Workshops that braid fibre over long mandrels still guide them through the braiding machine by hand, which is tiring and uneven. They need a pedestal-mounted collaborative arm with six turning axes. It stands beside the machine, feeds and turns the mandrel, and works next to people without a fence.

The maker builds robots, 1,500 of this size a year. Its mill travels 400 mm and its lathe takes pieces up to 300 mm long. Works cost should stay near €9,000 without the control box.

The customer's control box supplies 48 V (10 A lasting, 25 A for one second) and an RS-485 bus. The arm's foot must also fit existing stands: four M8 threads and two 8 mm dowels on a 170 mm circle. The tool face follows ISO 9409-1-50-4-M6, with an 8-pin M8 socket beside it (24 V, 0.6 A). Mandrels end in a steel tube of 32.5 mm bore. It is slotted for a 6 mm cross pin 25 mm from its end, and has a 14 mm locking hole at 60 mm.

| Need | Target or limit |
|---|---|
| Payload at the tool face, holder included | 10 kg |
| Reach from the shoulder axis | 1,300 mm |
| Speed: two axes nearest the base / others | 120 / 180 °/s |
| Range each way | 360°; 150° where the arm folds onto itself |
| Repeatability | 0.1 mm |
| Tool drop when power fails at standstill | at most 40 mm |
| Arm without pedestal, lifted by two people | at most 35 kg |
| Pedestal, bending moment | 1,900 N m |
| Arm's mounting face above the floor | 800 to 1,050 mm |
| Floor area | at most 500 x 500 mm |
| Surroundings | 0 to 50 °C, IP54 |
| Safety near people | ISO 10218-1, ISO/TS 15066 |

---

## What the stretched arm asks of each joint

The worst standing load is the level, stretched arm. I split the reach into 612 mm of upper arm, 572.3 mm of forearm and 115.7 mm of wrist, which makes 1,300 mm. With the wrist turned, the tool face reaches 1,332 mm. The payload then gives 10 × 9.81 × 1.332 = 131 N m at the shoulder, and the links add about 122 N m (estimate).

Bought strain wave gears of ratio 100 pass about 68% of the motor's torque, which comes close to the joints' ratings of 260, 120 and 39 N m:

| Joint | Standing load (partly estimated) | Gear size | Lasting torque | Peak |
|---|---|---|---|---|
| Base, shoulder | 253 N m at the shoulder; none at the upright base axis | 32 | 3.8 × 100 × 0.68 = 258 N m | 330 N m |
| Elbow | about 116 N m | 25 | 1.8 × 68 = 122 N m | 150 N m |
| Three wrists | about 19 N m | 17 | 0.55 × 68 = 37 N m | 56 N m |

The motors turn at 2,000 rpm for 120 °/s and 3,000 rpm for 180 °/s. Lifting at full reach and speed takes 253 × 2.09 / 0.68 = 780 W, or 16 A before the motor's own losses. That exceeds the lasting 10 A, but a quarter turn lasts 0.75 s and the control box allows 25 A for a second.

## Choices that shape the arm

| Choice | Taken | Alternative | Why it loses |
|---|---|---|---|
| Reducer | strain wave | planetary, 3 arcmin of play | 1,300 mm × 3 arcmin = 1.1 mm at the tool |
| Joint sizes | three for six joints | one size | a large module weighs about 7 kg, a wrist 2 kg; three at the wrist add some 180 N m at the shoulder |
| Wires | through hollow shafts | loops outside | they catch people and limit the turn |
| Upper link | 110 mm aluminium tube, 3 mm wall | 80 mm tube, same wall | bends 2.7 times as much |
| Pedestal | anchored | free standing | 80 kg × 9.81 × 0.21 m = 165 N m against a 253 N m load |

Three sizes on one plan also serve the cost aim: gears, motors and castings are bought in larger lots than with six designs.

## One barrel, everything on its axis

From the output inward come flange, gear, bulkhead, motor, rear plate, brake, drive board and cap. The gear's crossed roller bearing carries the link, so the motor's ball bearings see only the rotor, the wave generator and the brake. A wire tube of 12 mm bore turns with the output inside the hollow shaft and carries the output encoder. Barrels are 150, 118 and 90 mm across, round the gears' 142, 110 and 80 mm.

## Catching the arm when power fails

A friction brake with the same faces would need a magnet that lifts the whole spring force, 1,133 N on the large motor. Instead, a small solenoid holds up a pin against a spring of 1.3 N. When it drops, its collar blocks a four-armed star on the shaft. The star is gripped between bronze washers and slips at 0.15 × 1,133 N × 29.15 mm = 5.0 N m. That is twice the standing load at the motor, so a hard stop doesn't break the gear.

Four arms let the motor turn at most 90°, or 0.9° at the joint, before the pin catches one. If shoulder, elbow and wrist 1 all fall that far, the tool drops 20.9 + 11.3 + 2.3 = 34.5 mm. Stopping with only twice the load, the stars can then slip as far again: 69 mm, gear friction aside. Shoulder and elbow each need a second pin, 45° round from the first, for 2 × (10.5 + 5.7 + 2.3) = 37 mm; more arms would pass too fast for a pin to drop between them. Board and posts must make room for its solenoid, and the pins' drop at full speed must be tested.

## Seams without screws at the surface

An outside flange would put screw heads where hands go. I place twelve screws per seam in a groove behind a lip with keyholes. The next link is pushed on and twisted 11°, and an open spanner tightens the screws. A slit PTFE ring and a rubber ring then close the groove flush.

At 8 N m each large M6 clamps with about 6.7 kN. Twelve of them hold 12 × 6,700 × 0.15 × 0.066 = 800 N m by friction, above the roughly 495 N m at which the brake slips, gear friction aside.

## Wires that twist a full turn

Power and bus pairs run from board to board without slip rings. A 400 mm free length across wrists 1 and 2 twists 360 / 0.4 = 900° a metre, while the bus pair bears about 1,100° by estimate. Base and shoulder have 400 mm too, coiled one and a half turns behind the seam on a radius of 15 mm. Half a turn would leave the shoulder 325 mm (1,110°) and the base 300 mm (1,200°). Wrist 3 has only 345 mm, and its four thin wires twist 1,043° a metre. That is too near the estimate: they need 400 mm too, or a proven higher limit. At the wrists the wires also flex on a radius of about 8 mm, where 14 mm is usual. The tight flexing keeps the joints short, but stays open: before release the bends must widen, with deeper dishes behind the seams, or the wires must be rated for 8 mm. Twist life must be tested.

## Pieces and how they are made

| Pieces | Material | Process, and what it asks |
|---|---|---|
| Housings, elbow bend | aluminium A356 | gravity die casting round a sand core; 1.5 mm stock on machined seats |
| Link tubes | aluminium 6063-T6 | extruded and sawn; ends honed inside |
| Flanges, riser, rear plates, wire tubes, hubs, adapter, holder | aluminium 6061-T6 | turned, then milled or drilled |
| Motor shafts | steel C45 | turned, hardened, ground |
| Brake stars, washers, pins | spring steel, phosphor bronze, 16MnCr5 | laser; laser; turned and case hardened |
| Caps | ABS | injection moulded, 2 mm walls |
| Shelf, cover plates, tie bar | aluminium 5052-H32 | laser cut, bent |
| Column and top plate; floor plate | S235; S355 | sawn tube, laser-cut plate, welded, painted |
| Seam rings, slide rings, gaskets | NBR, PTFE, EPDM foam | moulded, turned, die cut |
| Heat bridges; circuit boards | aluminium 6061-T6; FR4 | milled; etched and soldered |

A large housing milled from solid would start as a 10 kg block. At 3,000 a year a die and core box are the cheaper way, and this serves the cost aim most. Pressure die casting would break the sand core that the hollow T needs.

The tubes, 395.5 and 420.1 mm long, don't fit the 300 mm lathe. Their ends are therefore honed for a 0.1 mm glue line, bonded over 24 mm and pinned. The 420 mm floor plate exceeds the mill's travel, so the laser cuts its outline and holes.

## Pedestal and tool end

The column is a 90 x 8 mm tube. Its section modulus is 38,900 mm³, so 1,900 N m gives 49 MPa, and about 70 MPa in the throat of its 6 mm welds. An aluminium riser carries the 170 mm bolt circle, which therefore stays true when the welded top plate shrinks. A shelf under that plate carries the box where the arm's cable meets the control cable.

At the tool, an adapter and a holder with a 32 mm plug take the mandrel. A cross pin hooks it and an M8 screw locks it.

## Building and exchanging

Each joint is built and tested as a module on the bench. The arm is then coupled from the base outward, each link threaded over the wires before it. The rings close each seam once it is tightened; gaskets and caps follow when the whole arm is coupled. In service a worn joint is exchanged whole, because its stator is bonded in. With the cap off, a knob on each solenoid frees the brake by hand.

## Check against the brief

| Target | Verdict |
|---|---|
| Payload 10 kg | to be tested: an estimated 253 of 258 N m at the tool face; holder and adapter use about 1 kg |
| Reach | met, 1,300 mm |
| Speed | to be tested; motors laid out for 2,000 and 3,000 rpm |
| Range | missed at the shoulder, which can't pass straight down because the elbow bend meets the column there and, on the cable's side, the upper arm meets the shelf and its box; clearing them all would take a wider arm, and a shorter shelf and box, so would the buyer accept a shoulder that stops short? The elbow turns 168° and the other joints 360°; the wires at base and shoulder twist 900° a metre, within their estimated limit, but wrist 3's 1,043° is too near it; to be tested |
| Repeatability | to be tested |
| Drop | missed, up to 69 mm; 37 mm with the second pins; pin release and slip to be tested |
| Arm mass | met by estimate, 29 kg |
| Pedestal moment | met in column and welds, about 70 MPa of the 208 MPa that EN 1993-1-8 allows fillet welds in S235; to be tested: the floor plate's bending, and the anchors' hold in the floor, up to 1,900 / 0.495 = 3.8 kN each |
| Mounting height | met, 15 + 840 + 14 + 45 = 914 mm |
| Floor area | met, 420 x 420 mm |
| 0 to 50 °C, IP54 | to be tested |
| Safety near people | missed at full speed: shoulder, elbow and wrist 1 together give 1.332 × 2.09 + 0.72 × 3.14 + 0.148 × 3.14 = 5.5 m/s at the tool, where ISO/TS 15066 allows about 0.45 m/s against a chest (280 N at 25 N/mm, 40 kg struck by 29 / 2 + 10 kg); near people the controller must keep to that, not to 0.5 m/s as now planned, and must hold the whole arm, tool and mandrel to it, because a folded arm's elbow can swing at 0.612 × 2.09 = 1.3 m/s while the tool hardly moves. This slows feeding: at full stretch the shoulder then turns at most 0.45 / 1.332 = 0.338 rad/s, or 19.4°/s. To be tested; contact is sensed from motor current, and two processors per joint check each other; whether this meets ISO 10218-1 isn't shown, so the safety functions' performance level must be worked out |
| Supply | missed at full speed: one loaded joint alone draws 16 A, shoulder and elbow together 16 + 11 = 27 A; the controller slows joints that lift together or for more than a second, to keep within the box's limits. The lasting 10 A lift the stretched arm at 48 × 10 × 0.68 / 253 = 1.29 rad/s, or 74°/s, before the motor's own losses |
| Foot, tool face, socket, mandrel | sizes met: four 8.5 mm holes and two 8.03 mm dowel holes on 170 mm; a 63 mm spigot and four M6 on 50 mm; an 8-pin M8 socket; a 32 mm plug with its 6 mm pin at 25 mm and a 13 mm screw head at 60 mm. Both dowel holes are round, with as little as 0.015 mm of play: check them on existing stands, or make one a slot |
| Cost | not costed; shared joint sizes, castings and extruded tubes serve it, but prices of gears, motors and castings must be added up against €9,000 before release |

The thinnest margin is shoulder torque. At full stretch, the 5 N m to spare carry 10 kg another 51 mm out. The tool then points aslant, so a load centred more than about 70 mm beyond its face exceeds the lasting torque. A long mandrel only begins 15.5 + 48 = 63.5 mm beyond it, so mandrels must be lighter or held closer in. The elbow has little to spare either. The brake's slip torque also needs setting on the bench, as 0.1 mm of shim changes it by 6%.

## The arm still falls too far

The model that follows still has single brake pins at shoulder and elbow. The second pins must be in before its release, and the shoulder's range must be settled with the buyer.

design.py (build123d, millimetres) builds the pieces and their assembly, and ends with product, the parts list, where each made piece names the folder of its shop programs. Its other words: bodies: what moves as one, the first standing still; joins: how the copies of a body hold; joints: a tree, each at 0 in the pose drawn; stops: copies that meet at the end of a range; couples: gears, screws, belts and cables; springs: their two ends; order: each copy with the way it comes from, and how far; show: about six seconds of the product at work; stands: false if it is held, hung or bolted down; mounted: what a wall, door or bench holds; yearly: how many are made in a year; spec: the ratings, loads, sizes and flows of such a product; drives: what moves each axis; tools: tool points with their payload; unit: two parts of one bought reducer or screw; harnesses: wires and cables with their ends, holds and runs, cut to length; tolerances: datums, sizes and fits that matter, by piece. Part 1 of 3:

FILE: design.py
"""Six-axis collaborative arm, 10 kg and 1300 mm, on a welded pedestal, with a mandrel holder."""
import functools
from collections import defaultdict
from dataclasses import dataclass
from math import atan2, cos, degrees, dist, radians, sin, tan
from types import SimpleNamespace

from build123d import *


# ---------------------------------------------------------------- axes and pose
UPPER_ARM, FOREARM = 612, 572.3
SHOULDER_HEIGHT, WRIST_OFFSET, TOOL_OFFSET = 127.3, 163.9, 92.2
POSE = {"base": -130, "shoulder": -10.5, "elbow": 287, "wrist 1": 30, "wrist 2": 37, "wrist 3": 90}
RANGE = 360  # each way, set in the controller; there are no stops
ELBOW_RANGE = 168  # its module and wires turn the whole RANGE, but past this the wrist meets the shoulder
FEED_POSES = [dict(zip(POSE, angles)) for angles in (
    (-7, 22, 17, 105, -14, -60), (2, 28, 9, 103, -5, -138), (9.5, 34, 0, 100, 2.5, -216), (15, 40, -10, 97, 8, -294), (20, 47, -22, 92, 13, -372))]
RATIO = 100  # 200 teeth on the flexspline, 202 in the fixed circular spline


@dataclass(frozen=True)
class Module:
    """One size of joint. z runs from the output face to the cap; the side port points along +x."""
    name: str
    r: float  # barrel and side port
    centre: float  # output face to the side port's axis
    port: float  # joint axis to the side port's face
    top: float  # output face to the cap's crown
    slope: float  # of the cap's rim, degrees
    blend: float  # between barrel and side port, and round the cap's edge
    crown: float
    # Seam: a lip with keyholes, a groove for the screw heads and an open spanner, and a land for the rings
    lip: float
    groove: float
    land: float
    pilot_r: float
    seam_r: float
    seam_screw: tuple  # size, length
    seam_thread: float
    port_wall: float
    # Strain wave gear with its crossed roller bearing, in the sizes of the hollow hat units SHG-2SH
    gear_size: int
    gear_z: float
    gear_length: float
    gear_r: float
    brim_r: float
    race_r: float
    roller: float
    spline_r: float
    spline_width: float
    spline_circle_r: float
    spline_count: int
    gear_screws: tuple  # size, length at the output, length at the circular spline
    o_rings: tuple  # bores: under the flexspline's brim, over the circular spline
    bulkhead: float
    # Frameless motor and its bearings
    stator_r: float
    gap_r: float
    stack: float
    end_turns: float
    rotor_seat_r: float
    sleeve_r: float
    bearing: tuple  # name, outside radius, width, radius between the rings
    ball: float
    deck: float  # output face to the top of the rear plate
    # Brake and electronics under the cap
    post_r: float
    post_angles: tuple
    posts: tuple  # lengths under the board, under the cover plate, under the cap
    brake_r: float
    brake_angle: float
    star_root: float  # width of the star's arms at its hub
    clutch: tuple  # wave springs nested in its stack, their thickness, the stack's fitted height
    motor_angle: float
    key_angle: float  # the way by which a key reaches the output encoder's set screw, over the rim
    switch_r: float  # joint axis to the row of MOSFETs
    inlet: str  # the way by which the supply comes in

    groove_top = property(lambda m: m.lip + m.groove)
    seam_top = property(lambda m: m.groove_top + m.land)
    land_r = property(lambda m: m.r - SEAM_RING - SLIDE_RING)
    pilot_depth = property(lambda m: m.port_wall + 0.5)
    spigot_r = property(lambda m: m.pilot_r - SPIGOT_PLAY)
    dish_r = property(lambda m: m.pilot_r - SPIGOT_WALL)
    dish_floor = property(lambda m: m.gear_z - DISH_WEB)
    inside_r = property(lambda m: m.r - WALL)
    pitch_r = property(lambda m: round(m.gear_size * 1.27, 1))  # the size is the pitch diameter in tenths of an inch
    gear_top = property(lambda m: m.gear_z + m.gear_length)
    hub_z = property(lambda m: m.gear_z + HUB_START)
    seal_top = property(lambda m: m.gear_z + SEAL_BOSS)
    floor = property(lambda m: m.gear_top + m.bulkhead)
    front_bearing_z = property(lambda m: m.gear_top + SEAL_WIDTH + WAVE_SPRING)
    rear_bearing_z = property(lambda m: m.deck - BEARING_LIP[1] - m.bearing[2])
    stack_z = property(lambda m: m.floor + m.gear_screws[0] + GEAR_GAP + m.end_turns)
    sleeve_bore_r = property(lambda m: m.stator_r + SLIP / 2)
    sleeve_top = property(lambda m: m.deck - REAR_FLANGE)
    deck_r = property(lambda m: m.post_r + POST_MARGIN)
    wire_flat = property(lambda m: m.inside_r - WIRE_WAY)
    socket_r = property(lambda m: m.wire_flat - SOCKET_INSET)
    star_r = property(lambda m: m.brake_r - PIN_GUIDE_R - STAR_GAP)
    board_z = property(lambda m: m.deck + m.posts[0])
    cover_z = property(lambda m: m.board_z + BOARD + m.posts[1])
    boss_z = property(lambda m: m.cover_z + COVER + m.posts[2])
    gasket_r = property(lambda m: m.r - GASKET_INSET)
    rim_z = property(lambda m: m.centre + m.r + RIM_RISE - m.r * tan(radians(m.slope)))


LARGE = Module(
    "Large", r=75, centre=89.3, port=86, top=183, slope=13, blend=9, crown=3,
    lip=5, groove=7, land=2, pilot_r=58, seam_r=66, seam_screw=(6, 16), seam_thread=11.5, port_wall=9,
    gear_size=32, gear_z=20, gear_length=42, gear_r=71, brim_r=57, race_r=57.5, roller=4, spline_r=55, spline_width=14, spline_circle_r=50,
    spline_count=16, gear_screws=(5, 16, 30), o_rings=(117, 86), bulkhead=7.5,
    stator_r=57.5, gap_r=36, stack=25, end_turns=7, rotor_seat_r=20, sleeve_r=61.5, bearing=("6005", 23.5, 12, 16), ball=6, deck=122,
    post_r=65, post_angles=(45, 135, 225, 315), posts=(20, 20, 8), brake_r=52, brake_angle=180, star_root=12, clutch=(6, 0.5, 4),
    motor_angle=270, key_angle=105, switch_r=44, inlet="tube")
MEDIUM = Module(
    "Medium", r=59, centre=71, port=70.5, top=145, slope=14, blend=8, crown=2.5,
    lip=3.5, groove=5.2, land=2, pilot_r=45, seam_r=51, seam_screw=(4, 12), seam_thread=9.5, port_wall=8,
    gear_size=25, gear_z=15.5, gear_length=34, gear_r=55, brim_r=44, race_r=44.5, roller=3, spline_r=42.5, spline_width=10, spline_circle_r=38.5,
    spline_count=16, gear_screws=(4, 12, 25), o_rings=(90, 66), bulkhead=5,
    stator_r=44, gap_r=28, stack=20, end_turns=4.5, rotor_seat_r=16, sleeve_r=47.5, bearing=("6805", 18.5, 7, 14.4), ball=3.5, deck=94,
    post_r=49, post_angles=(45, 135, 225, 315), posts=(15, 18, 5), brake_r=39, brake_angle=180, star_root=9, clutch=(3, 0.5, 2),
    motor_angle=270, key_angle=105, switch_r=25.5, inlet="port")
SMALL = Module(
    "Small", r=45, centre=61.5, port=54.2, top=123, slope=16, blend=7, crown=2,
    lip=2.5, groove=4.4, land=2, pilot_r=33, seam_r=37, seam_screw=(3, 10), seam_thread=8.5, port_wall=7,
    gear_size=17, gear_z=12, gear_length=26.5, gear_r=40, brim_r=30, race_r=31, roller=2, spline_r=30, spline_width=6.5, spline_circle_r=27,
    spline_count=16, gear_screws=(3, 10, 20), o_rings=(62, 45), bulkhead=6,
    stator_r=33, gap_r=20, stack=11, end_turns=4, rotor_seat_r=14, sleeve_r=36, bearing=("6805", 18.5, 7, 14.4), ball=3.5, deck=73,
    post_r=36.5, post_angles=(60, 180, 300), posts=(15, 18, 5), brake_r=28.5, brake_angle=120, star_root=7, clutch=(1, 0.45, 2),
    motor_angle=240, key_angle=180, switch_r=18.7, inlet="port")
COOLED = (LARGE, MEDIUM)  # their MOSFETs lie on a heat bridge; a wrist's lose under 1 W

# ---------------------------------------------------------------- sizes that all modules share
WALL, PORT_TAPER, RIM_RISE = 3.5, 1, 1
STOCK, CORE_FILLET, RIB = 1.5, 2, 9  # machining stock, cast corners and the ribs under the posts
KEEL = {LARGE: 54, MEDIUM: 40}  # width of the metal that stays at the gate, between the side port's two pockets; a wrist's port is thin enough without
POCKET_STEP = 1  # the port's wall is so much thicker round the pockets, which lie nearer the gate
SEAM_RING, SLIDE_RING, RING_GAP, RING_SLIT = 1.2, 0.8, 0.5, 3
SPIGOT, SPIGOT_WALL, SPIGOT_PLAY, DISH_WEB = 6, 4, 0.05, 4  # a running fit, as the module is twisted home by hand
SLIP, PRESS, BOND, RETAIN = 0.02, 0.02, 0.03, 0.015  # a side: close fit, press fit, glue line, retaining compound round a bearing
LEAD_IN = 0.5
EDGE_BREAK = 0.5  # on cut edges that a hand meets
LIP_GRIP, RING_GRIP = 0.35, 0.7  # how far seal lips and seam rings are drawn into their seats; the rings are stretched on by so much
SEAM_SCREWS = 12  # as many as the gear has at its output, whose screws go in through the keyholes
TWIST = 11  # degrees from a keyhole's eye to the end of its slot
ALIGN_Z, ALIGN_SEAT, ALIGN_NOTCH = 4.2, 7.5, (3.1, 4)  # alignment screw: behind the face, over the pilot; its notch
ALIGN_PAD = 2.5  # cast wall behind its counterbore
GEAR_GAP, BRIM, REGISTER, SPLINE_PILOT, HUB_START = 0.5, 3, 1.2, 2.5, 15
RACE_THREAD, SPRING_SET, READ_HEAD_R = 12, 0.2, 15.5  # wave springs are drawn SPRING_SET into their seats, not at free height
SEAL_BOSS, SEAL_BOSS_R, SEAL_R, SEAL_WIDTH, GREASE_R = 11, 17, 14, 4, 19  # shaft seal 20 x 28 x 4
MOTOR_SEAL_R, NYLON_WASHER = 16, 0.5  # shaft seal 25 x 32 x 4 in the bulkhead
O_RING, O_GROOVE = 1.5, (2, 1.15)  # cord; width and depth of its groove
GEAR_FIT = 0.005  # a side: the circular spline's h6 in its pilot
STATOR_SCREW, STATOR_SCREW_ANGLES, STATOR_DIMPLE, STATOR_BOSS = (4, 8), (-15, 15), 1.6, (4.5, 7)  # boss: radius, height over the stator
SHAFT_BORE_R, NOSE_R, HUB_SEAT_R, JOURNAL_R, SHOULDER_R, DRIVE_FLAT = 8.5, 10, 11, 12.5, 14, 10.2
CAM_SEAT_R, FLAT_BOND = HUB_SEAT_R - 0.01, 0.05  # room for retaining compound under the wave generator and on its flat
GROUND_R = JOURNAL_R + 0.003  # the middle of k5, under bearings with C3 clearance
SEAL_LAND = SEAL_WIDTH + 0.6  # hardened and ground
CIRCLIP, CIRCLIP_GROOVE, CIRCLIP_R, BRAKE_CIRCLIP_R = 1.2, 1.3, 10.5, 11.95  # DIN 471, 22 and 25 mm shafts
BEARING_LIP, WAVE_SPRING, STATOR_LEDGE = (1.5, 1), 1.5, 1
REAR_PLATE, REAR_FLANGE, BOSS_WALL, POST_MARGIN = 5, 3.5, 2.5, 4
POST_THREAD, POST_STUDS = 8, {5: 6, 8: 6, 15: 8, 18: 6, 20: 8}  # M3 hexagon posts, by their length
TUBE_R, TUBE_BORE_R, TUBE_SEAT_R, TUBE_FLAT, TUBE_MOUTH = 8, 6, 7.75, 7.3, 1  # wire tube, which the feeds' plugs pass
HUB_FLOAT = 1.5  # each way: the output encoder's hub slides on the tube, and is set on a feeler gauge
TUBE_FLAT_WIDTH = 3 + 2 * HUB_FLOAT
STAR, STAR_HUB_R, STAR_ARMS, STAR_TIP, STAR_GAP = 1.5, 17.5, 4, 3, 0.5
BRAKE_WASHER, BRAKE_WASHER_R, BRAKE_FLAT, BRAKE_PLAY = 1, 16.5, 11, 0.15
BRAKE_SHIM = 0.5  # DIN 988; picked on the test bench, where each 0.1 mm adds 6% of slip torque
CLUTCH_BORE_R, CLUTCH_WAVES, CLUTCH_SQUEEZE, CLUTCH_FRICTION = 12.85, 3, 1.6, 0.15
CLUTCH_RATE = 944  # N/mm of one turn of strip 1 mm thick
PIN_GUIDE_R, PIN_COLLAR_R, PIN_STEM_R, PIN_THREAD = 2.5, 6, 3, 5
PIN_COLLAR, PIN_TOP, PIN_LIFT = 3, 10, 2.5  # heights over the rear plate with the brake on
SOLENOID, SOLENOID_Z, SOLENOID_SCREWS, SOLENOID_LEADS = (13, 26), (15, 30), 20, 5
POLE_Z, POLE_WASHER, KNOB_ROD_R, KNOB_R, KNOB_Z = 27, 0.3, 1, 3.5, (39, 42)
PIN_SPRING = {"wire": 0.45, "outer": 7.5, "active_coils": 6, "free_length": 17}  # 0.85 N with the brake on, 1.3 N lifted
# The solenoid is overexcited: it gets the whole 48 V for PULL_IN ms, and then HOLD_DUTY of it. At 80 C it starts with 2.5 N and holds with 2.4 N.
COIL_VOLTS, COIL_OHMS, PULL_IN, HOLD_DUTY = 12, 72, 100, 0.2
MOTOR_HUB, MOTOR_HUB_LIP = 3.6, 1  # its collar under the ring, and its lip on the shaft's end
BRIDGE, BRIDGE_SCREWS, BRIDGE_GRIP, BRIDGE_ARCH, GAP_PAD = (10, 76), 62, 5.5, 3.5, (10, 56, 2.5)
ENCODER_R, ENCODER_BORE_R, ENCODER_RING, ENCODER_GAP, READ_HEAD = 18, 14, 2, 0.5, (6, 10, 2)
OUTPUT_HUB, HUB_FLANGE, HUB_SCREW_Z = 9.5, 1.5, 6.3
BOARD, BOARD_HOLE_R, COVER, COVER_HOLE_R, COVER_EAR, GROMMET = 1.6, 9, 1, 7, 3.3, 0.8
WIRE_WAY, SOCKET_INSET, LEAD_NOTCH, BUS_Y, POWER_Y, BRAKE_Y = 7, 7, 10, 5.5, 15, 20
INLET, OUTLET = ("J1", "J2"), ("J3", "J4")  # sockets for power and bus
TIE_SLOT, TIE_BRIDGE, TONGUE, TONGUE_DROP = (4, 1.6), 4, 4, 12
CAP_WALL, CAP_TAPER, CAP_LEAN, CAP_PROUD, BAND, BAND_PROUD, WELL_R, DRAFT = 2, 4, 1.5, 0.3, 3.5, 1.4, 3.3, 2
CAP_PANEL = (26, 0.6)  # width and height of the raised panel on a wrist cap's tall side
GASKET, GASKET_SEAT, GASKET_WIDTH = 3, 2, 3.2  # closed-cell EPDM foam, squeezed by a third in the cap's rebate
GASKET_GAP, GASKET_INSET = 0.8, 0.3

# ---------------------------------------------------------------- links
UPPER_TUBE_R, FOREARM_TUBE_R, TUBE_WALL = 55, 42.5, 3
SOCKET_LENGTH, SOCKET_WALL, TUBE_BOND, TUBE_PINS, TUBE_PIN = 24, 6, 0.1, 4, (4, 6)  # bonded and pinned
SIZED_WALL, SIZED_LENGTH = 2.55, SOCKET_LENGTH + 1  # the tubes' ends are honed to size inside, for an even glue line
PIN_HOLE = TUBE_PIN[0] - 0.03
FLARE = {LARGE: 36, MEDIUM: 24, SMALL: 24}  # seam face to the tube's end
TUBE_AT = {LARGE: UPPER_TUBE_R, MEDIUM: UPPER_TUBE_R, SMALL: FOREARM_TUBE_R}
BEND_DROP = LARGE.port + LARGE.centre - MEDIUM.centre - (WRIST_OFFSET - SMALL.centre - SMALL.port)
BEND_NECK, BEND_WALL, BEND_FULLNESS, BEND_STEP = 74, 4, 0.08, 15
UPPER_TUBE = UPPER_ARM - LARGE.port - FLARE[LARGE] - MEDIUM.port - FLARE[MEDIUM]
FOREARM_TUBE = FOREARM - BEND_NECK - SMALL.port - FLARE[SMALL]

# ---------------------------------------------------------------- base and pedestal
BASE, BASE_R, BASE_FOOT, BASE_NECK = SHOULDER_HEIGHT - LARGE.centre, 95, 10, 4
BASE_CIRCLE_R, BASE_HOLE, BASE_SCALLOP, BASE_DOWEL = 85, 8.5, 17, (8, 16)
BASE_DOWEL_HOLE = BASE_DOWEL[0] + 0.03
BASE_ROOM_R, BASE_ROOM, GLAND_Z, GLAND_SEAT, GLAND_FACE, CABLE_ANGLE = 67, 21, 16.5, 76, 48, -20
EARTH_R, EARTH_ANGLE, EARTH_SCREW, EARTH_WASHER, EARTH_LUG = 62, -30, (4, 12), (2.15, 4, 0.5), 0.8
RISER, RISER_RIM, RISER_RIM_R, RISER_ROOM_R, RISER_WEB, RISER_CIRCLE_R = 45, 12, 98, 60, 8, 75
RISER_THREAD, RISER_WASHER = 17, (5.25, 10, 2)  # washer ISO 7089 M10
RISER_SLOT, RISER_SLOT_WIDTH = 2, BASE_DOWEL[0] + 0.06  # the second dowel's travel, and its slot
FLOOR_PLATE, FOOT, PLATE, PLATE_CORNER, ANCHOR_PITCH, ANCHOR_HOLE, VENT = 420, 15, 14, 5, 350, 16, 20
COLUMN_R, COLUMN_WALL, COLUMN, TOP_PLATE_R = 45, 8, 840, 98
PEDESTAL = FOOT + COLUMN + PLATE
PEDESTAL_MOMENT = 1900
SHELF, SHELF_WIDTH, SHELF_BACK, SHELF_DROP, SHELF_END, SHELF_LIP, SHELF_SCREWS = 5, 60, 51, 97, 180, 92, (80, 36)
SHELF_BEND = 1.5 * SHELF
DRIVER_WAY, CABLE_WAY = 11, 22  # holes in the shelf
BOX, BOX_X, BOX_SCREWS, BOX_GLANDS, CABLE_X, CABLE, GLAND_LENGTH = (116, 56, 56), 122, 90, (12, 4), 140, 9, 20

# ---------------------------------------------------------------- tool end
TOOL, TOOL_EDGE, TOOL_ROOM = TOOL_OFFSET - SMALL.centre, 2, 17.6
ISO_CIRCLE_R, ISO_SPIGOT_R, ISO_RECESS_R, ISO_STEP, ISO_RECESS, ISO_DOWEL = 25, 31.5, 15.75, 6.5, 6, (6, 6)  # ISO 9409-1-50-4-M6
ISO_THREAD, TOOL_BOARD_THREAD, SOCKET_BORE = 8, 6.7, 13  # depths
SOCKET_Z, SOCKET_FLAT, SOCKET_FLAT_WIDTH = 13, 43, 10.4
TOOL_BOARD_R, TOOL_BOARD_FLAT, TOOL_BOARD_SCREWS = 30, 18, 48
TOOL_FEED_X, TOOL_POSTS, TIE_BAR_BOW, TIE_BAR_FACE = -21, 15, 13, -1.8
TOOL_LEADS = {"AIN2": "white", "AIN3": "brown", "DIN1": "green", "DIN0": "yellow", "+24V": "grey", "DOUT1": "pink", "DOUT0": "blue", "GND": "red"}
ADAPTER, HOLDER_R, HOLDER, PLUG_R, PLUG, HOLDER_GRIP = 22, 33, 48, 16, 105, 28
ADAPTER_BORE_R = ISO_SPIGOT_R + SLIP  # the play is in the bore, as the spigot has the standard's size
TOOL_DOWEL, ADAPTER_DOWEL_HOLE = (ISO_DOWEL[0], 2 * ISO_DOWEL[1]), ISO_DOWEL[0] + 0.1  # one on each side of the adapter
BAYONET, BAYONET_PIN = 25, (6, 40)  # cross pin for the mandrel's slots
BAYONET_HOLE = BAYONET_PIN[0] - 0.03
LOCK_Z, LOCK_SEAT, LOCK_FACE = 60, 14, 14  # M8 screw through the mandrel's wall, on a spot face

PITCH = {2: 0.4, 3: 0.5, 4: 0.7, 5: 0.8, 6: 1, 8: 1.25, 10: 1.5, 12: 1.75}
TAP_DRILL = {2: 1.6, 3: 2.5, 4: 3.3, 5: 4.2, 6: 5, 8: 6.8, 10: 8.5}
CLEARANCE = {3: 3.4, 4: 4.5, 5: 5.5, 6: 6.6, 8: 9, 10: 11}
COUNTERBORE = {3: 6, 6: 11}
CAP_HEAD = {3: (5.5, 2.5), 4: (7, 3), 5: (8.5, 4), 6: (10, 5), 8: (13, 6), 10: (16, 8)}  # diameter, key
HEX_HEAD = {3: (5.5, 2, 7, 0.5), 4: (7, 2.8, 9, 0.8), 6: (10, 4, 12, 1.6), 12: (18, 7.5, 24, 2.5)}  # flats, height, washer
UP = (Align.CENTER, Align.CENTER, Align.MIN)
CUT = Mode.SUBTRACT
FLIP, SIDEWAYS = Rot(180, 0, 0), Rot(0, 90, 0)


# ================================================================ features
def turned(corners, mode=Mode.ADD, rounding=0):
    """Revolves a half section about z. A corner is (r, z), or (r, z, chamfer)."""
    points = []
    for before, (r, z, *chamfer), after in zip(corners[-1:] + corners, corners, corners[1:] + corners[:1]):
        for other in (before, after) if chamfer else ():
            share = chamfer[0] / dist((r, z), other[:2])
            points.append((r + (other[0] - r) * share, z + (other[1] - z) * share))
        if not chamfer and (r, z) != before:
            points.append((r, z))
    with BuildSketch(Plane.XZ) as section:
        Polygon(*points, align=None)
        if rounding:
            fillet(section.vertices().filter_by(lambda v: v.X > 0), rounding)
    revolve(section.sketch, Axis.Z, mode=mode)


def rod(r, z0, z1, mode=Mode.ADD):
    with Locations((0, 0, z0)):
        Cylinder(r, z1 - z0, align=UP, mode=mode)


def block(x0, x1, width, z0, z1, mode=Mode.ADD):
    with Locations(((x0 + x1) / 2, 0, z0)):
        Box(x1 - x0, width, z1 - z0, align=UP, mode=mode)


def hexagon(flats, z0, z1, mode=Mode.ADD):
    with BuildSketch(Plane.XY.offset(z0)) as outline:
        RegularPolygon(flats / 2, 6, major_radius=False)
    extrude(outline.sketch, z1 - z0, mode=mode)


def at_angles(r, angles, z=0):
    return [Rot(0, 0, angle) * Pos(r, 0, z) for angle in angles]


def bolt_circle(r, count, z=0, turn=0):
    """Evenly spaced places that straddle +x."""
    return at_angles(r, [(k + 0.5) * 360 / count + turn for k in range(count)], z)


def drill_depth(size, thread):
    return thread + 2.5 * PITCH[size]


@functools.cache
def blind_hole(d, depth, drill, drilled):
    """A tapped or reamed hole down from z = 0, with its drilled end."""
    with BuildPart() as hole:
        turned([(0, 0), (d / 2, 0), (d / 2, -depth), (drill / 2, -depth), (drill / 2, -drilled), (0, -drilled - 0.3 * drill)])
    return hole.part


def tapped(size, thread):
    add(blind_hole(size, thread, TAP_DRILL[size], drill_depth(size, thread)), mode=CUT)


def reamed(d, depth):
    add(blind_hole(d, depth, round(d) - 0.2, depth + 1), mode=CUT)


def o_ring_groove(bore, z):
    """A groove in a face, from z upward."""
    r, (width, depth) = (bore + O_RING) / 2, O_GROOVE
    turned([(r - width / 2, z), (r + width / 2, z), (r + width / 2, z + depth), (r - width / 2, z + depth)], CUT)


def side_port(m):
    """The seam at a housing's side port: z out of the face, x toward the cap."""
    return Plane((m.port, 0, m.centre), x_dir=(0, 0, 1), z_dir=(1, 0, 0)).location


def rim(m, lift=0):
    """The sloping plane on which gasket and cap lie."""
    return Pos(0, 0, m.rim_z + lift / cos(radians(m.slope))) * Rot(0, -m.slope, 0)


def alignment_seat(m):
    return Pos(m.pilot_r + ALIGN_SEAT, 0, -ALIGN_Z) * SIDEWAYS


def stator_screws(m, out, stack_z):
    """Radial places that a key reaches through the side port, behind two of the stator's teeth."""
    return [place * SIDEWAYS for place in at_angles(m.stator_r + out, STATOR_SCREW_ANGLES, stack_z + m.stack / 2)]


@functools.cache
def pilot_bore(m):
    with BuildPart() as bore:
        turned([(0, -m.pilot_depth), (m.pilot_r, -m.pilot_depth), (m.pilot_r, 0, LEAD_IN), (m.r + 5, 0), (m.r + 5, 5), (0, 5)])
    return bore.part


def threaded_seam(m, face=Location()):
    """The half of a seam that holds the screws: face, pilot bore, threads and alignment screw."""
    with Locations(face):
        add(pilot_bore(m), mode=CUT)
    with Locations([face * place for place in bolt_circle(m.seam_r, SEAM_SCREWS)]):
        tapped(m.seam_screw[0], m.seam_thread)
    with Locations(face * alignment_seat(m)):
        rod(1.5, -ALIGN_SEAT - 0.5, 0, CUT)
        rod(COUNTERBORE[3] / 2, 0, m.r - m.pilot_r, CUT)


def alignment_pad(m, face=Location()):
    """A dent in a sand core, which leaves a pad behind the alignment screw's counterbore"""
    with Locations(face * alignment_seat(m)):
        rod(COUNTERBORE[3] / 2 + ALIGN_PAD, -ALIGN_PAD, m.r - m.pilot_r, CUT)


def lip_section(m):
    """Spigot, lip and groove of the other half of a seam, from the inside outward."""
    neck_r = m.pilot_r - LEAD_IN
    return [(m.dish_r, -SPIGOT, LEAD_IN), (m.spigot_r, -SPIGOT, LEAD_IN), (m.spigot_r, 0), (m.r, 0, LEAD_IN),
            (m.r, m.lip), (neck_r, m.lip), (neck_r, m.groove_top)]


def keyhole_eye(m):
    return HEX_HEAD[m.seam_screw[0]][2] + 0.5


def keyholes(m):
    """Heads and washers pass the eyes, and a twist brings them over the slots. The notch takes the alignment screw."""
    with BuildSketch() as slots:
        for k in range(SEAM_SCREWS):
            with BuildLine(mode=Mode.PRIVATE) as way:
                CenterArc((0, 0), m.seam_r, (k + 0.5) * 360 / SEAM_SCREWS, TWIST)
            SlotArc(way.wire(), CLEARANCE[m.seam_screw[0]])
        with Locations(bolt_circle(m.seam_r, SEAM_SCREWS, turn=TWIST)):
            Circle(keyhole_eye(m) / 2)
    extrude(slots.sketch, m.lip, dir=(0, 0, 1), mode=CUT)
    block(m.dish_r - 1, m.pilot_r + 1, ALIGN_NOTCH[0], -SPIGOT, ALIGN_NOTCH[1] - SPIGOT, CUT)


# ================================================================ joint modules: made pieces
@functools.cache
def housing_skin(m):
    """The T as cast, with stock on its three ends."""
    with BuildPart() as skin:
        with Locations(Rot(0, 0, 180)):
            rod(m.r, -m.blend, m.top + m.blend)
        with Locations(Pos(0, 0, m.centre) * SIDEWAYS):
            Cone(m.r - PORT_TAPER, m.r, m.port + STOCK, align=UP)
        fillet(skin.edges().filter_by(GeomType.BSPLINE), m.blend)
        split(bisect_by=Plane(rim(m, STOCK)), keep=Keep.BOTTOM)
        split(bisect_by=Plane.XY.offset(m.groove_top - STOCK))
    return skin.part


def port_pockets(m):
    """Core out the side port's lower half on both sides of the gear's barrel, so that its wall freezes before the gated flange"""
    with BuildPart() as pockets:
        with Locations(Pos(0, 0, m.centre) * SIDEWAYS):
            rod(m.inside_r - PORT_TAPER - POCKET_STEP, 0, m.port - m.port_wall)
        split(bisect_by=Plane.ZX.offset(KEEL[m] / 2))
        split(bisect_by=Plane.XY.offset(m.floor + 2 * CORE_FILLET), keep=Keep.BOTTOM)
        rod(m.r + 0.5, 0, m.top, CUT)
        fillet(pockets.edges(), CORE_FILLET)
        mirror(about=Plane.XZ)
    return pockets.part


@functools.cache
def housing_core(m, prints=5):
    """What the sand core leaves hollow: gear room, motor sleeve, the room round it and the side port"""
    web_under, web_top = m.gear_top - SPLINE_PILOT - STOCK, m.gear_top + 2
    bore_r, boss_r = MOTOR_SEAL_R - STOCK, m.bearing[1] + BOSS_WALL + 1
    boss_top, motor_r = m.front_bearing_z + m.bearing[2] + 1, m.stator_r - STATOR_LEDGE - 1
    with BuildPart() as core:
        with Locations(Pos(0, 0, m.centre) * SIDEWAYS):
            rod(m.inside_r - PORT_TAPER, 0, m.port - m.port_wall)
        fillet(core.edges().sort_by(Axis.X)[-1], CORE_FILLET)
        split(bisect_by=Plane.XY.offset(web_top + CORE_FILLET + 0.5))
        with Locations(Pos(0, 0, m.centre) * SIDEWAYS):
            rod(m.pilot_r - STOCK, 0, m.port + prints)
        rod(m.r + 0.5, 0, web_top + CORE_FILLET + 0.5, CUT)
        rod(m.inside_r - 0.5, 0, m.top, CUT)
        if m in KEEL:
            add(port_pockets(m))
        turned([(0, -prints), (m.inside_r - 1, -prints), (m.inside_r - 1, web_under), (bore_r, web_under),
                (bore_r, m.front_bearing_z - 1), (m.bearing[1] - STOCK, m.front_bearing_z + 3), (m.bearing[1] - STOCK, boss_top),
                (boss_r, boss_top), (boss_r, m.floor + 1), (motor_r, m.floor + 1), (motor_r, m.sleeve_top + STOCK + 1),
                (m.sleeve_r, m.sleeve_top + STOCK + 1), (m.sleeve_r, web_top), (m.inside_r, web_top),
                (m.inside_r, m.top + prints), (0, m.top + prints)], rounding=CORE_FILLET)
        if m is LARGE:  # its bulkhead would freeze last, so the circular spline's recess is cast in
            turned([(0, 0), (m.spline_r - STOCK, 0), (m.spline_r - STOCK, m.gear_top - STOCK, SPLINE_PILOT + 0.5), (0, m.gear_top - STOCK)])
        with Locations(at_angles(0, m.post_angles)):  # ribs, without fillets at their roots
            block(m.stator_r, m.inside_r + 1, RIB, web_top - 1, m.sleeve_top + STOCK, CUT)
        with Locations(stator_screws(m, 0, m.stack_z)):
            rod(STATOR_BOSS[0], 0, STATOR_BOSS[1], CUT)
        if m is not LARGE:  # the large port's flange is thick enough without
            alignment_pad(m, side_port(m))
    return core.part


def make_housing(m):
    _, bearing_r, bearing_width, _ = m.bearing
    boss_r, boss_top, ledge_r = bearing_r + BOSS_WALL, m.front_bearing_z + bearing_width, m.stator_r - STATOR_LEDGE
    web_under, lip_top = m.gear_top - SPLINE_PILOT, m.gear_top + SEAL_WIDTH
    with BuildPart() as housing:
        add(housing_skin(m))
        add(housing_core(m), mode=CUT)
        split(bisect_by=Plane(rim(m)), keep=Keep.BOTTOM)
        # Ring land, gear room, pilot of the circular spline, and the seats of seal, front bearing and stator
        turned([(0, 0), (m.r + m.blend + 1, 0), (m.r + m.blend + 1, m.seam_top), (m.land_r, m.seam_top), (m.land_r, m.groove_top),
                (m.inside_r, m.groove_top), (m.inside_r, web_under), (m.spline_r, web_under, LEAD_IN), (m.spline_r, m.gear_top),
                (MOTOR_SEAL_R, m.gear_top, LEAD_IN), (MOTOR_SEAL_R, lip_top), (bearing_r, lip_top), (bearing_r, boss_top, LEAD_IN),
                (boss_r, boss_top), (boss_r, m.floor), (ledge_r, m.floor), (ledge_r, m.stack_z), (m.sleeve_bore_r, m.stack_z),
                (m.sleeve_bore_r, m.sleeve_top, LEAD_IN), (m.deck_r + 0.5, m.sleeve_top), (m.deck_r + 0.5, m.deck), (0, m.deck)], CUT)
        o_ring_groove(m.o_rings[1], m.gear_top)
        with Locations(bolt_circle(m.spline_circle_r, m.spline_count)):
            rod(CLEARANCE[m.gear_screws[0]] / 2, m.gear_top, m.floor, CUT)
        with Locations(at_angles(m.post_r, m.post_angles, m.sleeve_top)):
            tapped(3, POST_THREAD)
        with Locations(stator_screws(m, 0, m.stack_z)):
            rod(STATOR_SCREW[0] / 2, -1, STATOR_BOSS[1], CUT)
        threaded_seam(m, side_port(m))
    return housing.part


@functools.cache
def screw_well(r):
    """A notch that opens outward and upward."""
    with BuildPart() as well:
        with BuildSketch():
            with Locations((10, 0)):
                SlotCenterToCenter(20, 2 * r)
        extrude(amount=20, taper=-DRAFT)
        fillet(well.edges().group_by(Axis.Z)[0], 0.5)
    return well.part


def cap_dome(m, inset):
    """A crowned cone that leans toward the side port, so that it meets the sloping rim all round."""
    rise = m.r * tan(radians(m.slope))
    near = m.r + CAP_PROUD - (m.top - m.rim_z - rise) * tan(radians(CAP_TAPER - CAP_LEAN))
    far = m.r + CAP_PROUD - (m.top - m.rim_z + rise) * tan(radians(CAP_TAPER + CAP_LEAN))
    r, depth = (near + far) / 2 - inset, m.top - m.rim_z + rise + 10
    foot_r = r + (depth - m.crown - inset) * tan(radians(CAP_TAPER))
    with BuildPart() as dome:
        with BuildSketch(Plane.XZ) as section:
            with BuildLine():
                TangentArc((0, -inset), (r, -m.crown - inset), tangent=(1, 0))
                Polyline((r, -m.crown - inset), (foot_r, -depth), (0, -depth), (0, -inset))
            make_face()
            fillet(section.vertices().sort_by(Axis.X)[-2], m.blend - inset)
        revolve()
    return Pos((near - far) / 2, 0, m.top) * Rot(0, CAP_LEAN, 0) * dome.part


def cap_panel(m):
    width, proud = CAP_PANEL
    with BuildPart() as panel:
        with BuildSketch(Plane.XY.offset(m.boss_z - 1)):
            with Locations((-m.r, 0)):
                Rectangle(width, width)
        extrude(amount=-m.r, taper=-DRAFT)
        fillet(panel.edges().filter_by(Axis.X).group_by(Axis.Z)[-1], 3)
        add(cap_dome(m, -proud), mode=Mode.INTERSECT)
        split(bisect_by=Plane(rim(m, GASKET_GAP + 1)))
    return panel.part


@functools.cache
def cap_skin(m):
    with BuildPart() as skin:
        for lift, r in ((0, m.r + BAND_PROUD), (BAND, m.r + BAND_PROUD - BAND * tan(radians(DRAFT)))):
            with BuildSketch(rim(m, GASKET_GAP + lift)):
                Ellipse(r / cos(radians(m.slope)), r)
        loft(ruled=True)
        add(cap_dome(m, 0))
        if m is SMALL:
            add(cap_panel(m))
        split(bisect_by=Plane(rim(m, GASKET_GAP)))
        with Locations(at_angles(m.post_r, m.post_angles, m.boss_z + CAP_WALL)):
            add(screw_well(WELL_R), mode=CUT)
            rod(CLEARANCE[3] / 2, -CAP_WALL, 0, CUT)
    return skin.part


@functools.cache
def cap_room(m):
    with BuildPart() as room:
        for lift, r in ((0, m.r + GASKET_SEAT * tan(radians(DRAFT))), (GASKET_SEAT, m.r)):  # the gasket's rebate
            with BuildSketch(rim(m, lift)):
                Ellipse(r / cos(radians(m.slope)), r)
        loft(ruled=True)
        add(cap_dome(m, CAP_WALL))
        with Locations(at_angles(m.post_r, m.post_angles, m.boss_z)):
            add(screw_well(WELL_R + 0.8 * CAP_WALL), mode=CUT)
    return room.part


def make_cap(m):
    with BuildPart() as cap:
        add(cap_skin(m))
        add(cap_room(m), mode=CUT)
    return cap.part


def make_gasket(m):
    with BuildPart() as gasket:
        with BuildSketch():
            for r, mode in ((m.gasket_r, Mode.ADD), (m.gasket_r - GASKET_WIDTH, CUT)):
                Ellipse(r / cos(radians(m.slope)), r, mode=mode)
        extrude(amount=GASKET)
    return gasket.part


def make_ring(inner_r, outer_r, width):
    with BuildPart() as ring:
        turned([(inner_r, 0), (outer_r, 0), (outer_r, width), (inner_r, width)])
    return ring.part


def make_seam_ring(m):
    """Lies sunk between the flange's lip and the shoulder of the land, which keep it on; its edges touch both."""
    return make_ring(m.r - SEAM_RING - RING_GRIP, m.r, m.groove + m.land)


def make_slide_ring(m):
    """Slit, so that it opens and slides back over the housing to bare the seam screws"""
    with BuildPart() as ring:
        add(make_ring(m.land_r, m.land_r + SLIDE_RING, m.groove + m.land - RING_GAP))
        block(m.inside_r, m.r, RING_SLIT, 0, m.seam_top, CUT)
    return ring.part


def make_output_flange(m):
    seal_floor, web_top = m.seal_top - SEAL_WIDTH, m.gear_z + REGISTER
    with BuildPart() as flange:
        # Behind the lip: the plate under the gear, its register, the seal's boss and the wire tube's seat
        turned(lip_section(m) + [
            (m.gear_r, m.groove_top), (m.gear_r, m.gear_z, LEAD_IN), (m.brim_r - GEAR_FIT, m.gear_z), (m.brim_r - GEAR_FIT, web_top, 0.3),
            (SEAL_BOSS_R, web_top), (SEAL_BOSS_R, m.seal_top, LEAD_IN), (SEAL_R, m.seal_top, LEAD_IN), (SEAL_R, seal_floor),
            (HUB_SEAT_R, seal_floor), (HUB_SEAT_R, seal_floor - 1), (TUBE_SEAT_R, seal_floor - 1),
            (TUBE_SEAT_R, m.dish_floor), (m.dish_r, m.dish_floor, 1)])
        keyholes(m)
        with Locations(bolt_circle(m.seam_r, SEAM_SCREWS, turn=TWIST)):
            rod(CLEARANCE[m.gear_screws[0]] / 2, m.groove_top, m.gear_z, CUT)
            rod(keyhole_eye(m) / 2, m.groove_top, output_screw_z(m), CUT)
        o_ring_groove(m.o_rings[0], m.gear_z - O_GROOVE[1])
        with Locations((-GREASE_R, 0)):
            rod(1.5, m.dish_floor, web_top, CUT)
    return flange.part


def output_screw_z(m):
    return m.groove_top + m.gear_screws[0]


def make_motor_shaft(m):
    """Seal lands, wave generator seat, journals, rotor seat, two circlip grooves and the brake's flats"""
    front, rear, rotor_top = m.front_bearing_z + m.bearing[2], m.rear_bearing_z, m.stack_z + m.stack
    nose, cam_top, end = m.seal_top - SEAL_WIDTH, m.gear_top - GEAR_GAP, shaft_end(m)
    seat_r, rotor_r, collar_r = CAM_SEAT_R, m.rotor_seat_r - BOND, m.rotor_seat_r + 1.5
    shoulder_r, (clip_low, clip_high) = min(SHOULDER_R, rotor_r), brake_groove(m)
    with BuildPart() as shaft:
        turned([(SHAFT_BORE_R, nose), (NOSE_R, nose, LEAD_IN), (NOSE_R, nose + SEAL_LAND), (seat_r, nose + SEAL_LAND, 0.3),
                (seat_r, m.hub_z - CIRCLIP_GROOVE), (CIRCLIP_R, m.hub_z - CIRCLIP_GROOVE), (CIRCLIP_R, m.hub_z), (seat_r, m.hub_z),
                (seat_r, cam_top), (GROUND_R, cam_top, LEAD_IN), (GROUND_R, front), (shoulder_r, front), (shoulder_r, front + 1),
                (rotor_r, front + 1), (rotor_r, rotor_top), (collar_r, rotor_top), (collar_r, rotor_top + 1),
                (SHOULDER_R, rotor_top + 1), (SHOULDER_R, rear), (GROUND_R, rear), (GROUND_R, clip_low), (BRAKE_CIRCLIP_R, clip_low),
                (BRAKE_CIRCLIP_R, clip_high), (GROUND_R, clip_high), (GROUND_R, end, LEAD_IN), (SHAFT_BORE_R, end)])
        block(DRIVE_FLAT, JOURNAL_R, 2 * JOURNAL_R, nose, cam_top - 1, CUT)
        with PolarLocations(0, 2):
            block(BRAKE_FLAT, SHOULDER_R, 2 * JOURNAL_R, brake_flat_z(m), end, CUT)
    return shaft.part


def star_z(m):
    return m.deck - BEARING_LIP[1] + BRAKE_SHIM + BRAKE_WASHER


def brake_flat_z(m):
    return star_z(m) - BRAKE_WASHER - 0.4


def clutch_z(m):
    return star_z(m) + STAR + BRAKE_WASHER


def brake_shim_z(m):
    return clutch_z(m) + m.clutch[2]


def clutch_force(m):
    turns, strip, _ = m.clutch
    return CLUTCH_RATE * turns * strip ** 3 * CLUTCH_SQUEEZE


def slip_torque(m):
    """N m at the motor, from the star's two faces."""
    return CLUTCH_FRICTION * clutch_force(m) * (JOURNAL_R + BRAKE_PLAY + BRAKE_WASHER_R) / 1000


def brake_groove(m):
    """Both flanks of the groove whose circlip takes the clutch spring's force"""
    top = brake_shim_z(m) + BRAKE_SHIM + CIRCLIP
    return top - CIRCLIP_GROOVE, top


def motor_ring_z(m):
    return m.board_z - READ_HEAD[2] - ENCODER_GAP - ENCODER_RING


def shaft_end(m):
    return motor_ring_z(m) + ENCODER_RING - MOTOR_HUB_LIP


def output_hub_z(m):
    return m.board_z + BOARD + READ_HEAD[2] + ENCODER_GAP


def make_wire_tube(m):
    """Turns with the output, carries its encoder and keeps the wires off the motor shaft"""
    stop, hub, end = m.seal_top - SEAL_WIDTH - 1, output_hub_z(m), output_hub_z(m) + OUTPUT_HUB + HUB_FLOAT
    with BuildPart() as tube:
        turned([(TUBE_BORE_R, m.dish_floor, TUBE_MOUTH), (TUBE_SEAT_R + PRESS, m.dish_floor, 0.3), (TUBE_SEAT_R + PRESS, stop), (TUBE_R, stop),
                (TUBE_R, hub - HUB_FLOAT), (TUBE_SEAT_R - SLIP / 2, hub - HUB_FLOAT), (TUBE_SEAT_R - SLIP / 2, end, 0.3), (TUBE_BORE_R, end, TUBE_MOUTH)])
        block(TUBE_FLAT, TUBE_R, 2 * TUBE_R, hub + HUB_SCREW_Z - TUBE_FLAT_WIDTH / 2, hub + HUB_SCREW_Z + TUBE_FLAT_WIDTH / 2, CUT)
    return tube.part


def brake_place(m, y=0, z=0):
    return Rot(0, 0, m.brake_angle) * Pos(m.brake_r, y, z)


def solenoid_screws(m, z=0):
    return [brake_place(m, side * SOLENOID_SCREWS / 2, z) for side in (-1, 1)]


def rear_plate_threads(m, z=0):
    return solenoid_screws(m, z) + [Rot(0, 0, m.motor_angle) * place for place in bridge_screws(m, z) if m in COOLED]


def make_rear_plate(m):
    """Carries the rear bearing, the brake and the heat bridge; z = 0 is its top"""
    bearing_r, boss_r, lip_r = m.bearing[1] + RETAIN, m.bearing[1] + BOSS_WALL, m.bearing[1] - BEARING_LIP[0]
    mouth = m.rear_bearing_z - m.deck
    with BuildPart() as plate:
        turned([(bearing_r, mouth, LEAD_IN), (boss_r, mouth), (boss_r, -REAR_PLATE), (m.stator_r, -REAR_PLATE, 0.3),
                (m.stator_r, -REAR_FLANGE), (m.deck_r, -REAR_FLANGE), (m.deck_r, 0, 0.3),
                (lip_r, 0), (lip_r, -BEARING_LIP[1]), (bearing_r, -BEARING_LIP[1])])
        block(m.wire_flat, m.r, 2 * m.r, -REAR_PLATE, 0, CUT)
        with BuildSketch():
            with Locations(at_angles(m.brake_r + 12.5, [m.motor_angle])):
                SlotCenterToCenter(20, LEAD_NOTCH)
            with Locations(at_angles(m.post_r, m.post_angles)):
                Circle(CLEARANCE[3] / 2)
            with Locations(rear_plate_threads(m)):
                Circle(1.5)
            with Locations(brake_place(m)):
                Circle(PIN_GUIDE_R)
        extrude(amount=-REAR_PLATE, mode=CUT)
    return plate.part


def make_brake_star(m):
    """Hardened and tempered strip, gripped between two washers so that it slips in a hard stop. The taper spreads the pin's blow along the arm"""
    root_x = STAR_HUB_R - 3
    with BuildPart() as star:
        with BuildSketch() as outline:
            Circle(STAR_HUB_R)
            with PolarLocations(0, STAR_ARMS):
                Polygon((root_x, -m.star_root / 2), (m.star_r, -STAR_TIP / 2), (m.star_r, STAR_TIP / 2), (root_x, m.star_root / 2), align=None)
            fillet(outline.vertices().filter_by(lambda v: Vector(v).length < STAR_HUB_R + 0.1), m.star_root - 2)
            fillet(outline.vertices().filter_by(lambda v: Vector(v).length > m.star_r), 1.2)
            Circle(JOURNAL_R + BRAKE_PLAY, mode=CUT)
        extrude(amount=STAR)
    return star.part


def make_brake_washer():
    """Keyed on the shaft's two flats, so that only its face on the star slips"""
    with BuildPart() as washer:
        rod(BRAKE_WASHER_R, 0, BRAKE_WASHER)
        with BuildSketch():
            Circle(JOURNAL_R + BRAKE_PLAY)
            Rectangle(2 * (BRAKE_FLAT + BRAKE_PLAY), 2 * BRAKE_WASHER_R, mode=Mode.INTERSECT)
        extrude(amount=BRAKE_WASHER, mode=CUT)
    return washer.part


def make_brake_pin():
    """Screwed to the solenoid's plunger; its collar blocks the star when it stands on the rear plate"""
    with BuildPart() as pin:
        turned([(0, -REAR_PLATE), (PIN_GUIDE_R - SLIP, -REAR_PLATE, 0.3), (PIN_GUIDE_R - SLIP, 0), (PIN_COLLAR_R, 0, 0.3),
                (PIN_COLLAR_R, PIN_COLLAR, 0.3), (PIN_STEM_R, PIN_COLLAR, 0.4), (PIN_STEM_R, PIN_TOP, 0.3), (0, PIN_TOP)])
        with Locations((0, 0, PIN_TOP)):
            tapped(3, PIN_THREAD)
    return pin.part


def make_pin_spring():
    outer_r = PIN_SPRING["outer"] / 2
    return make_ring(outer_r - PIN_SPRING["wire"], outer_r, SOLENOID_Z[0] - PIN_COLLAR - PIN_LIFT)


MOTOR_HUB_SCREW = Pos(0, 0, -MOTOR_HUB / 2) * SIDEWAYS


def make_motor_hub():
    """Held on a flat of the shaft by a set screw, so that it comes off for work on the brake; z = 0 is the ring's seat"""
    bore_r, lip = GROUND_R + SLIP / 2, ENCODER_RING - MOTOR_HUB_LIP
    with BuildPart() as hub:
        turned([(bore_r, -MOTOR_HUB, 0.3), (ENCODER_R - 1, -MOTOR_HUB), (ENCODER_R - 1, 0), (ENCODER_BORE_R - BOND, 0),
                (ENCODER_BORE_R - BOND, ENCODER_RING, 0.3), (NOSE_R, ENCODER_RING), (NOSE_R, lip), (bore_r, lip)])
        with Locations(MOTOR_HUB_SCREW):
            rod(1, 0, ENCODER_R, CUT)
    return hub.part


def bridge_screws(m, z=0):
    return [Pos(m.switch_r, side * BRIDGE_SCREWS / 2, z) for side in (-1, 1)]


def bridge_foot(m, x, play=1):
    """How far from its middle the heat bridge's feet begin, at x from the joint's axis."""
    angle = atan2(BRIDGE_SCREWS / 2, m.switch_r)
    return (m.star_r + play - x * cos(angle)) / sin(angle)


def make_heat_bridge(m):
    """Spans the star, and leads the MOSFETs' heat from a gap pad into the rear plate; the origin is on the joint's axis"""
    (width, length), top = BRIDGE, m.posts[0] - GAP_PAD[2]
    near, far = m.switch_r - width / 2, m.switch_r + width / 2
    with BuildPart() as bridge:
        block(near, far, length, 0, top)
        with BuildSketch():
            Polygon(*[(x, side * bridge_foot(m, x)) for x, side in ((near, -1), (far, -1), (far, 1), (near, 1))], align=None)
        extrude(amount=BRIDGE_ARCH, mode=CUT)
        with Locations(bridge_screws(m)):
            rod(CLEARANCE[3] / 2, 0, top, CUT)
            rod(COUNTERBORE[3] / 2, BRIDGE_GRIP, top, CUT)
    return bridge.part


def make_output_hub():
    with BuildPart() as hub:
        turned([(TUBE_SEAT_R, 0), (ENCODER_BORE_R - BOND, 0, 0.3), (ENCODER_BORE_R - BOND, ENCODER_RING), (ENCODER_R - 1, ENCODER_RING),
                (ENCODER_R - 1, ENCODER_RING + HUB_FLANGE), (ENCODER_BORE_R, ENCODER_RING + HUB_FLANGE),
                (ENCODER_BORE_R, OUTPUT_HUB, LEAD_IN), (TUBE_SEAT_R, OUTPUT_HUB)])
        with Locations(Pos(0, 0, HUB_SCREW_Z) * SIDEWAYS):
            rod(1.5, 0, ENCODER_BORE_R + 0.5, CUT)
    return hub.part

def make_drive_board(m):
    """Clear of the wire tube, the wires from the side port, the motor leads and the solenoid"""
    with BuildPart() as board:
        with BuildSketch():
            Circle(m.deck_r)
            Circle(BOARD_HOLE_R, mode=CUT)
            with Locations((m.wire_flat + 10, 0)):
                Rectangle(20, 2 * m.r, mode=CUT)
            with Locations(at_angles(m.wire_flat + 10, [m.motor_angle])):
                RectangleRounded(20, LEAD_NOTCH + 4, 1.5, mode=CUT)
            with Locations(brake_place(m) * Pos(20 - SOLENOID[0] / 2 - 0.5, 0)):
                RectangleRounded(40, SOLENOID[1] + 1, 1, mode=CUT)
            with Locations(at_angles(m.post_r, m.post_angles)):
                Circle(1.6, mode=CUT)
        extrude(amount=BOARD)
    return board.part


def cover_outline(m, tongue_end):
    """The cover plate in the flat, with its tongue out to x = tongue_end"""
    with BuildSketch() as outline:
        Polygon(*[tuple(place.position)[:2] for place in at_angles(m.post_r, m.post_angles)], align=None)
        offset(amount=COVER_EAR)
        with Locations(brake_place(m) * Pos(20 - SOLENOID[0] / 2 - 2, 0)):
            RectangleRounded(40, SOLENOID[1] + 2, 1, mode=CUT)
        with Locations((m.socket_r - 7.5 + 20, 0)):
            RectangleRounded(40, 2 * POWER_Y + 14, 1, mode=CUT)
        with Locations((tongue_end / 2, 0)):
            Rectangle(tongue_end, TONGUE)
        Circle(COVER_HOLE_R, mode=CUT)
        with Locations(at_angles(m.post_r, m.post_angles)):
            Circle(CLEARANCE[3] / 2, mode=CUT)
        with Locations(tie_place(m)), GridLocations(0, TIE_BRIDGE + TIE_SLOT[1], 1, 2):
            SlotOverall(*TIE_SLOT, mode=CUT)
    return outline.sketch


def tie_place(m):
    """The bridge to which the wires from the tube are tied, half way to their sockets."""
    return Rot(0, 0, degrees(atan2((BUS_Y + POWER_Y) / 2, m.socket_r))) * Pos(m.socket_r / 2 + 0.5, 0)


def bent_tongue(face_x):
    """Bends a plate's tongue down, with its outer face at face_x and a barb that keeps the cable tie on."""
    bend_x = face_x - 2 * COVER
    with BuildSketch(Plane.YZ.offset(bend_x)) as root:
        Rectangle(TONGUE, COVER, align=(Align.CENTER, Align.MIN))
    revolve(root.sketch, Axis((bend_x, 0, -COVER), (0, 1, 0)), 90)
    block(face_x - COVER, face_x, TONGUE, -TONGUE_DROP, -COVER)
    block(face_x - COVER, face_x, 2 * TONGUE, -TONGUE_DROP, 2 - TONGUE_DROP)


def make_cover_plate(m):
    """Keeps the wires off the encoder. The wires from the side port are tied to its bent tongue."""
    with BuildPart() as plate:
        extrude(cover_outline(m, m.wire_flat + 1 - 2 * COVER), COVER)
        bent_tongue(m.wire_flat + 1)
    return plate.part


# ================================================================ links
def tube_pins(r, z):
    """Radial places, with z pointing out of the tube."""
    return [place * SIDEWAYS for place in bolt_circle(r, TUBE_PINS, z)]


def plug_radius(tube_r):
    return tube_r - SIZED_WALL - TUBE_BOND


def make_tube(r, length):
    sized_r, bore_r = r - SIZED_WALL, r - TUBE_WALL
    with BuildPart() as tube:
        turned([(sized_r, 0), (r, 0), (r, length), (sized_r, length), (sized_r, length - SIZED_LENGTH), (bore_r, length - SIZED_LENGTH),
                (bore_r, SIZED_LENGTH), (sized_r, SIZED_LENGTH)])
        with Locations(tube_pins(r, SOCKET_LENGTH / 2) + tube_pins(r, length - SOCKET_LENGTH / 2)):
            rod(PIN_HOLE / 2, -TUBE_PIN[1], 0, CUT)
    return tube.part


def make_tube_flange(m):
    """Flares from a tube to the keyhole lip of a seam."""
    tube_r, shoulder = TUBE_AT[m], FLARE[m]
    plug_r, end = plug_radius(tube_r), shoulder + SOCKET_LENGTH
    bore_r = tube_r - TUBE_WALL - SOCKET_WALL
    with BuildPart() as flange:
        turned(lip_section(m) + [
            (m.land_r, m.groove_top), (m.land_r, m.seam_top), (m.r, m.seam_top), (m.r, m.seam_top + 3), (tube_r, shoulder - 2),
            (tube_r, shoulder), (plug_r, shoulder), (plug_r, end, 1), (bore_r, end, LEAD_IN), (bore_r, shoulder), (m.dish_r, m.seam_top + 3)])
        keyholes(m)
        with Locations(tube_pins(tube_r, shoulder + SOCKET_LENGTH / 2)):
            rod(PIN_HOLE / 2, -TUBE_PIN[1], 0, CUT)
    return flange.part


BEND_END = Pos(BEND_NECK, 0, -BEND_DROP) * SIDEWAYS


@functools.cache
def bend_body(inset):
    """A reducing elbow, lofted through sections that fan out round its inner corner."""
    r, neck, corner = MEDIUM.r, FOREARM_TUBE_R, Vector(BEND_NECK + STOCK, 0, STOCK)
    with BuildPart() as body:
        for angle in range(0, 91, BEND_STEP):
            c, s = cos(radians(angle)), sin(radians(angle))
            full = 1 + BEND_FULLNESS * (2 * c * s) ** 2
            inner = corner - Vector((corner.X - r) * c, 0, (corner.Z + BEND_DROP - neck) * s) * full
            outer = corner - Vector((corner.X + r) * c, 0, (corner.Z + BEND_DROP + neck) * s) * full
            across = inner - outer
            with BuildSketch(Plane((inner + outer) / 2, x_dir=across, z_dir=(across.Z, 0, -across.X))):
                Ellipse(across.length / 2 - inset + 0.001, neck + (r - neck) * c ** 2 - inset)
        loft()
    return body.part


@functools.cache
def bend_skin():
    with BuildPart() as skin:
        add(bend_body(0))
        with Locations(BEND_END):
            rod(FOREARM_TUBE_R - TUBE_WALL + STOCK, 0, SOCKET_LENGTH + STOCK)
    return skin.part


@functools.cache
def bend_core(prints=5):
    with BuildPart() as core:
        add(bend_body(BEND_WALL))
        split(bisect_by=Plane.XY.offset(-MEDIUM.port_wall), keep=Keep.BOTTOM)
        split(bisect_by=Plane.YZ.offset(BEND_NECK - BEND_WALL), keep=Keep.BOTTOM)
        rod(MEDIUM.pilot_r - STOCK, -MEDIUM.port_wall - 1, prints)
        with Locations(BEND_END):
            rod(FOREARM_TUBE_R - TUBE_WALL - SOCKET_WALL, -BEND_WALL - 1, SOCKET_LENGTH + prints)
        alignment_pad(MEDIUM)
    return core.part


def make_elbow_bend():
    with BuildPart() as bend:
        add(bend_skin())
        add(bend_core(), mode=CUT)
        threaded_seam(MEDIUM)
        with Locations(BEND_END):
            add(make_ring(plug_radius(FOREARM_TUBE_R), FOREARM_TUBE_R + 2, SOCKET_LENGTH), mode=CUT)
            rod(FOREARM_TUBE_R, SOCKET_LENGTH, SOCKET_LENGTH + 5, CUT)
        chamfer(bend.faces().sort_by(Axis.X)[-1].outer_wire().edges(), 1)
        with Locations([BEND_END * place for place in tube_pins(FOREARM_TUBE_R, SOCKET_LENGTH / 2)]):
            rod(PIN_HOLE / 2, -TUBE_PIN[1], 0, CUT)
    return bend.part


# ================================================================ base and pedestal
GLAND_PLACE = Pos(GLAND_SEAT, 0, GLAND_Z) * SIDEWAYS
EARTH_PLACE = Rot(0, 0, EARTH_ANGLE) * Pos(EARTH_R, 0, BASE_ROOM) * FLIP


def make_base_flange():
    with BuildPart() as base:
        turned([(BASE_ROOM_R, 0, LEAD_IN), (BASE_R, 0, LEAD_IN), (BASE_R, BASE_FOOT / 2), (LARGE.r, BASE - BASE_NECK),
                (LARGE.r, BASE, EDGE_BREAK), (LARGE.pilot_r, BASE), (LARGE.pilot_r, BASE_ROOM), (BASE_ROOM_R, BASE_ROOM, 1)])
        threaded_seam(LARGE, Pos(0, 0, BASE))
        with BuildSketch(Plane.XY.offset(BASE_FOOT)):
            with Locations(bolt_circle(BASE_CIRCLE_R + 10, 4)):
                SlotCenterToCenter(20, BASE_SCALLOP)
        extrude(amount=BASE, mode=CUT)
        with Locations(bolt_circle(BASE_CIRCLE_R, 4)):
            rod(BASE_HOLE / 2, 0, BASE_FOOT, CUT)
        with Locations([place * FLIP for place in at_angles(BASE_CIRCLE_R, (90, 270))]):
            reamed(BASE_DOWEL_HOLE, BASE_DOWEL[1] / 2 + 0.5)
        with Locations(EARTH_PLACE):
            tapped(*EARTH_SCREW)
        with Locations(GLAND_PLACE):  # M16 x 1.5 for the cable gland
            rod(8, LARGE.dish_r - GLAND_SEAT, 0, CUT)
        block(GLAND_SEAT, BASE_R, GLAND_FACE, 0, BASE, CUT)  # a flat with room for the gland's spanner
    return base.part
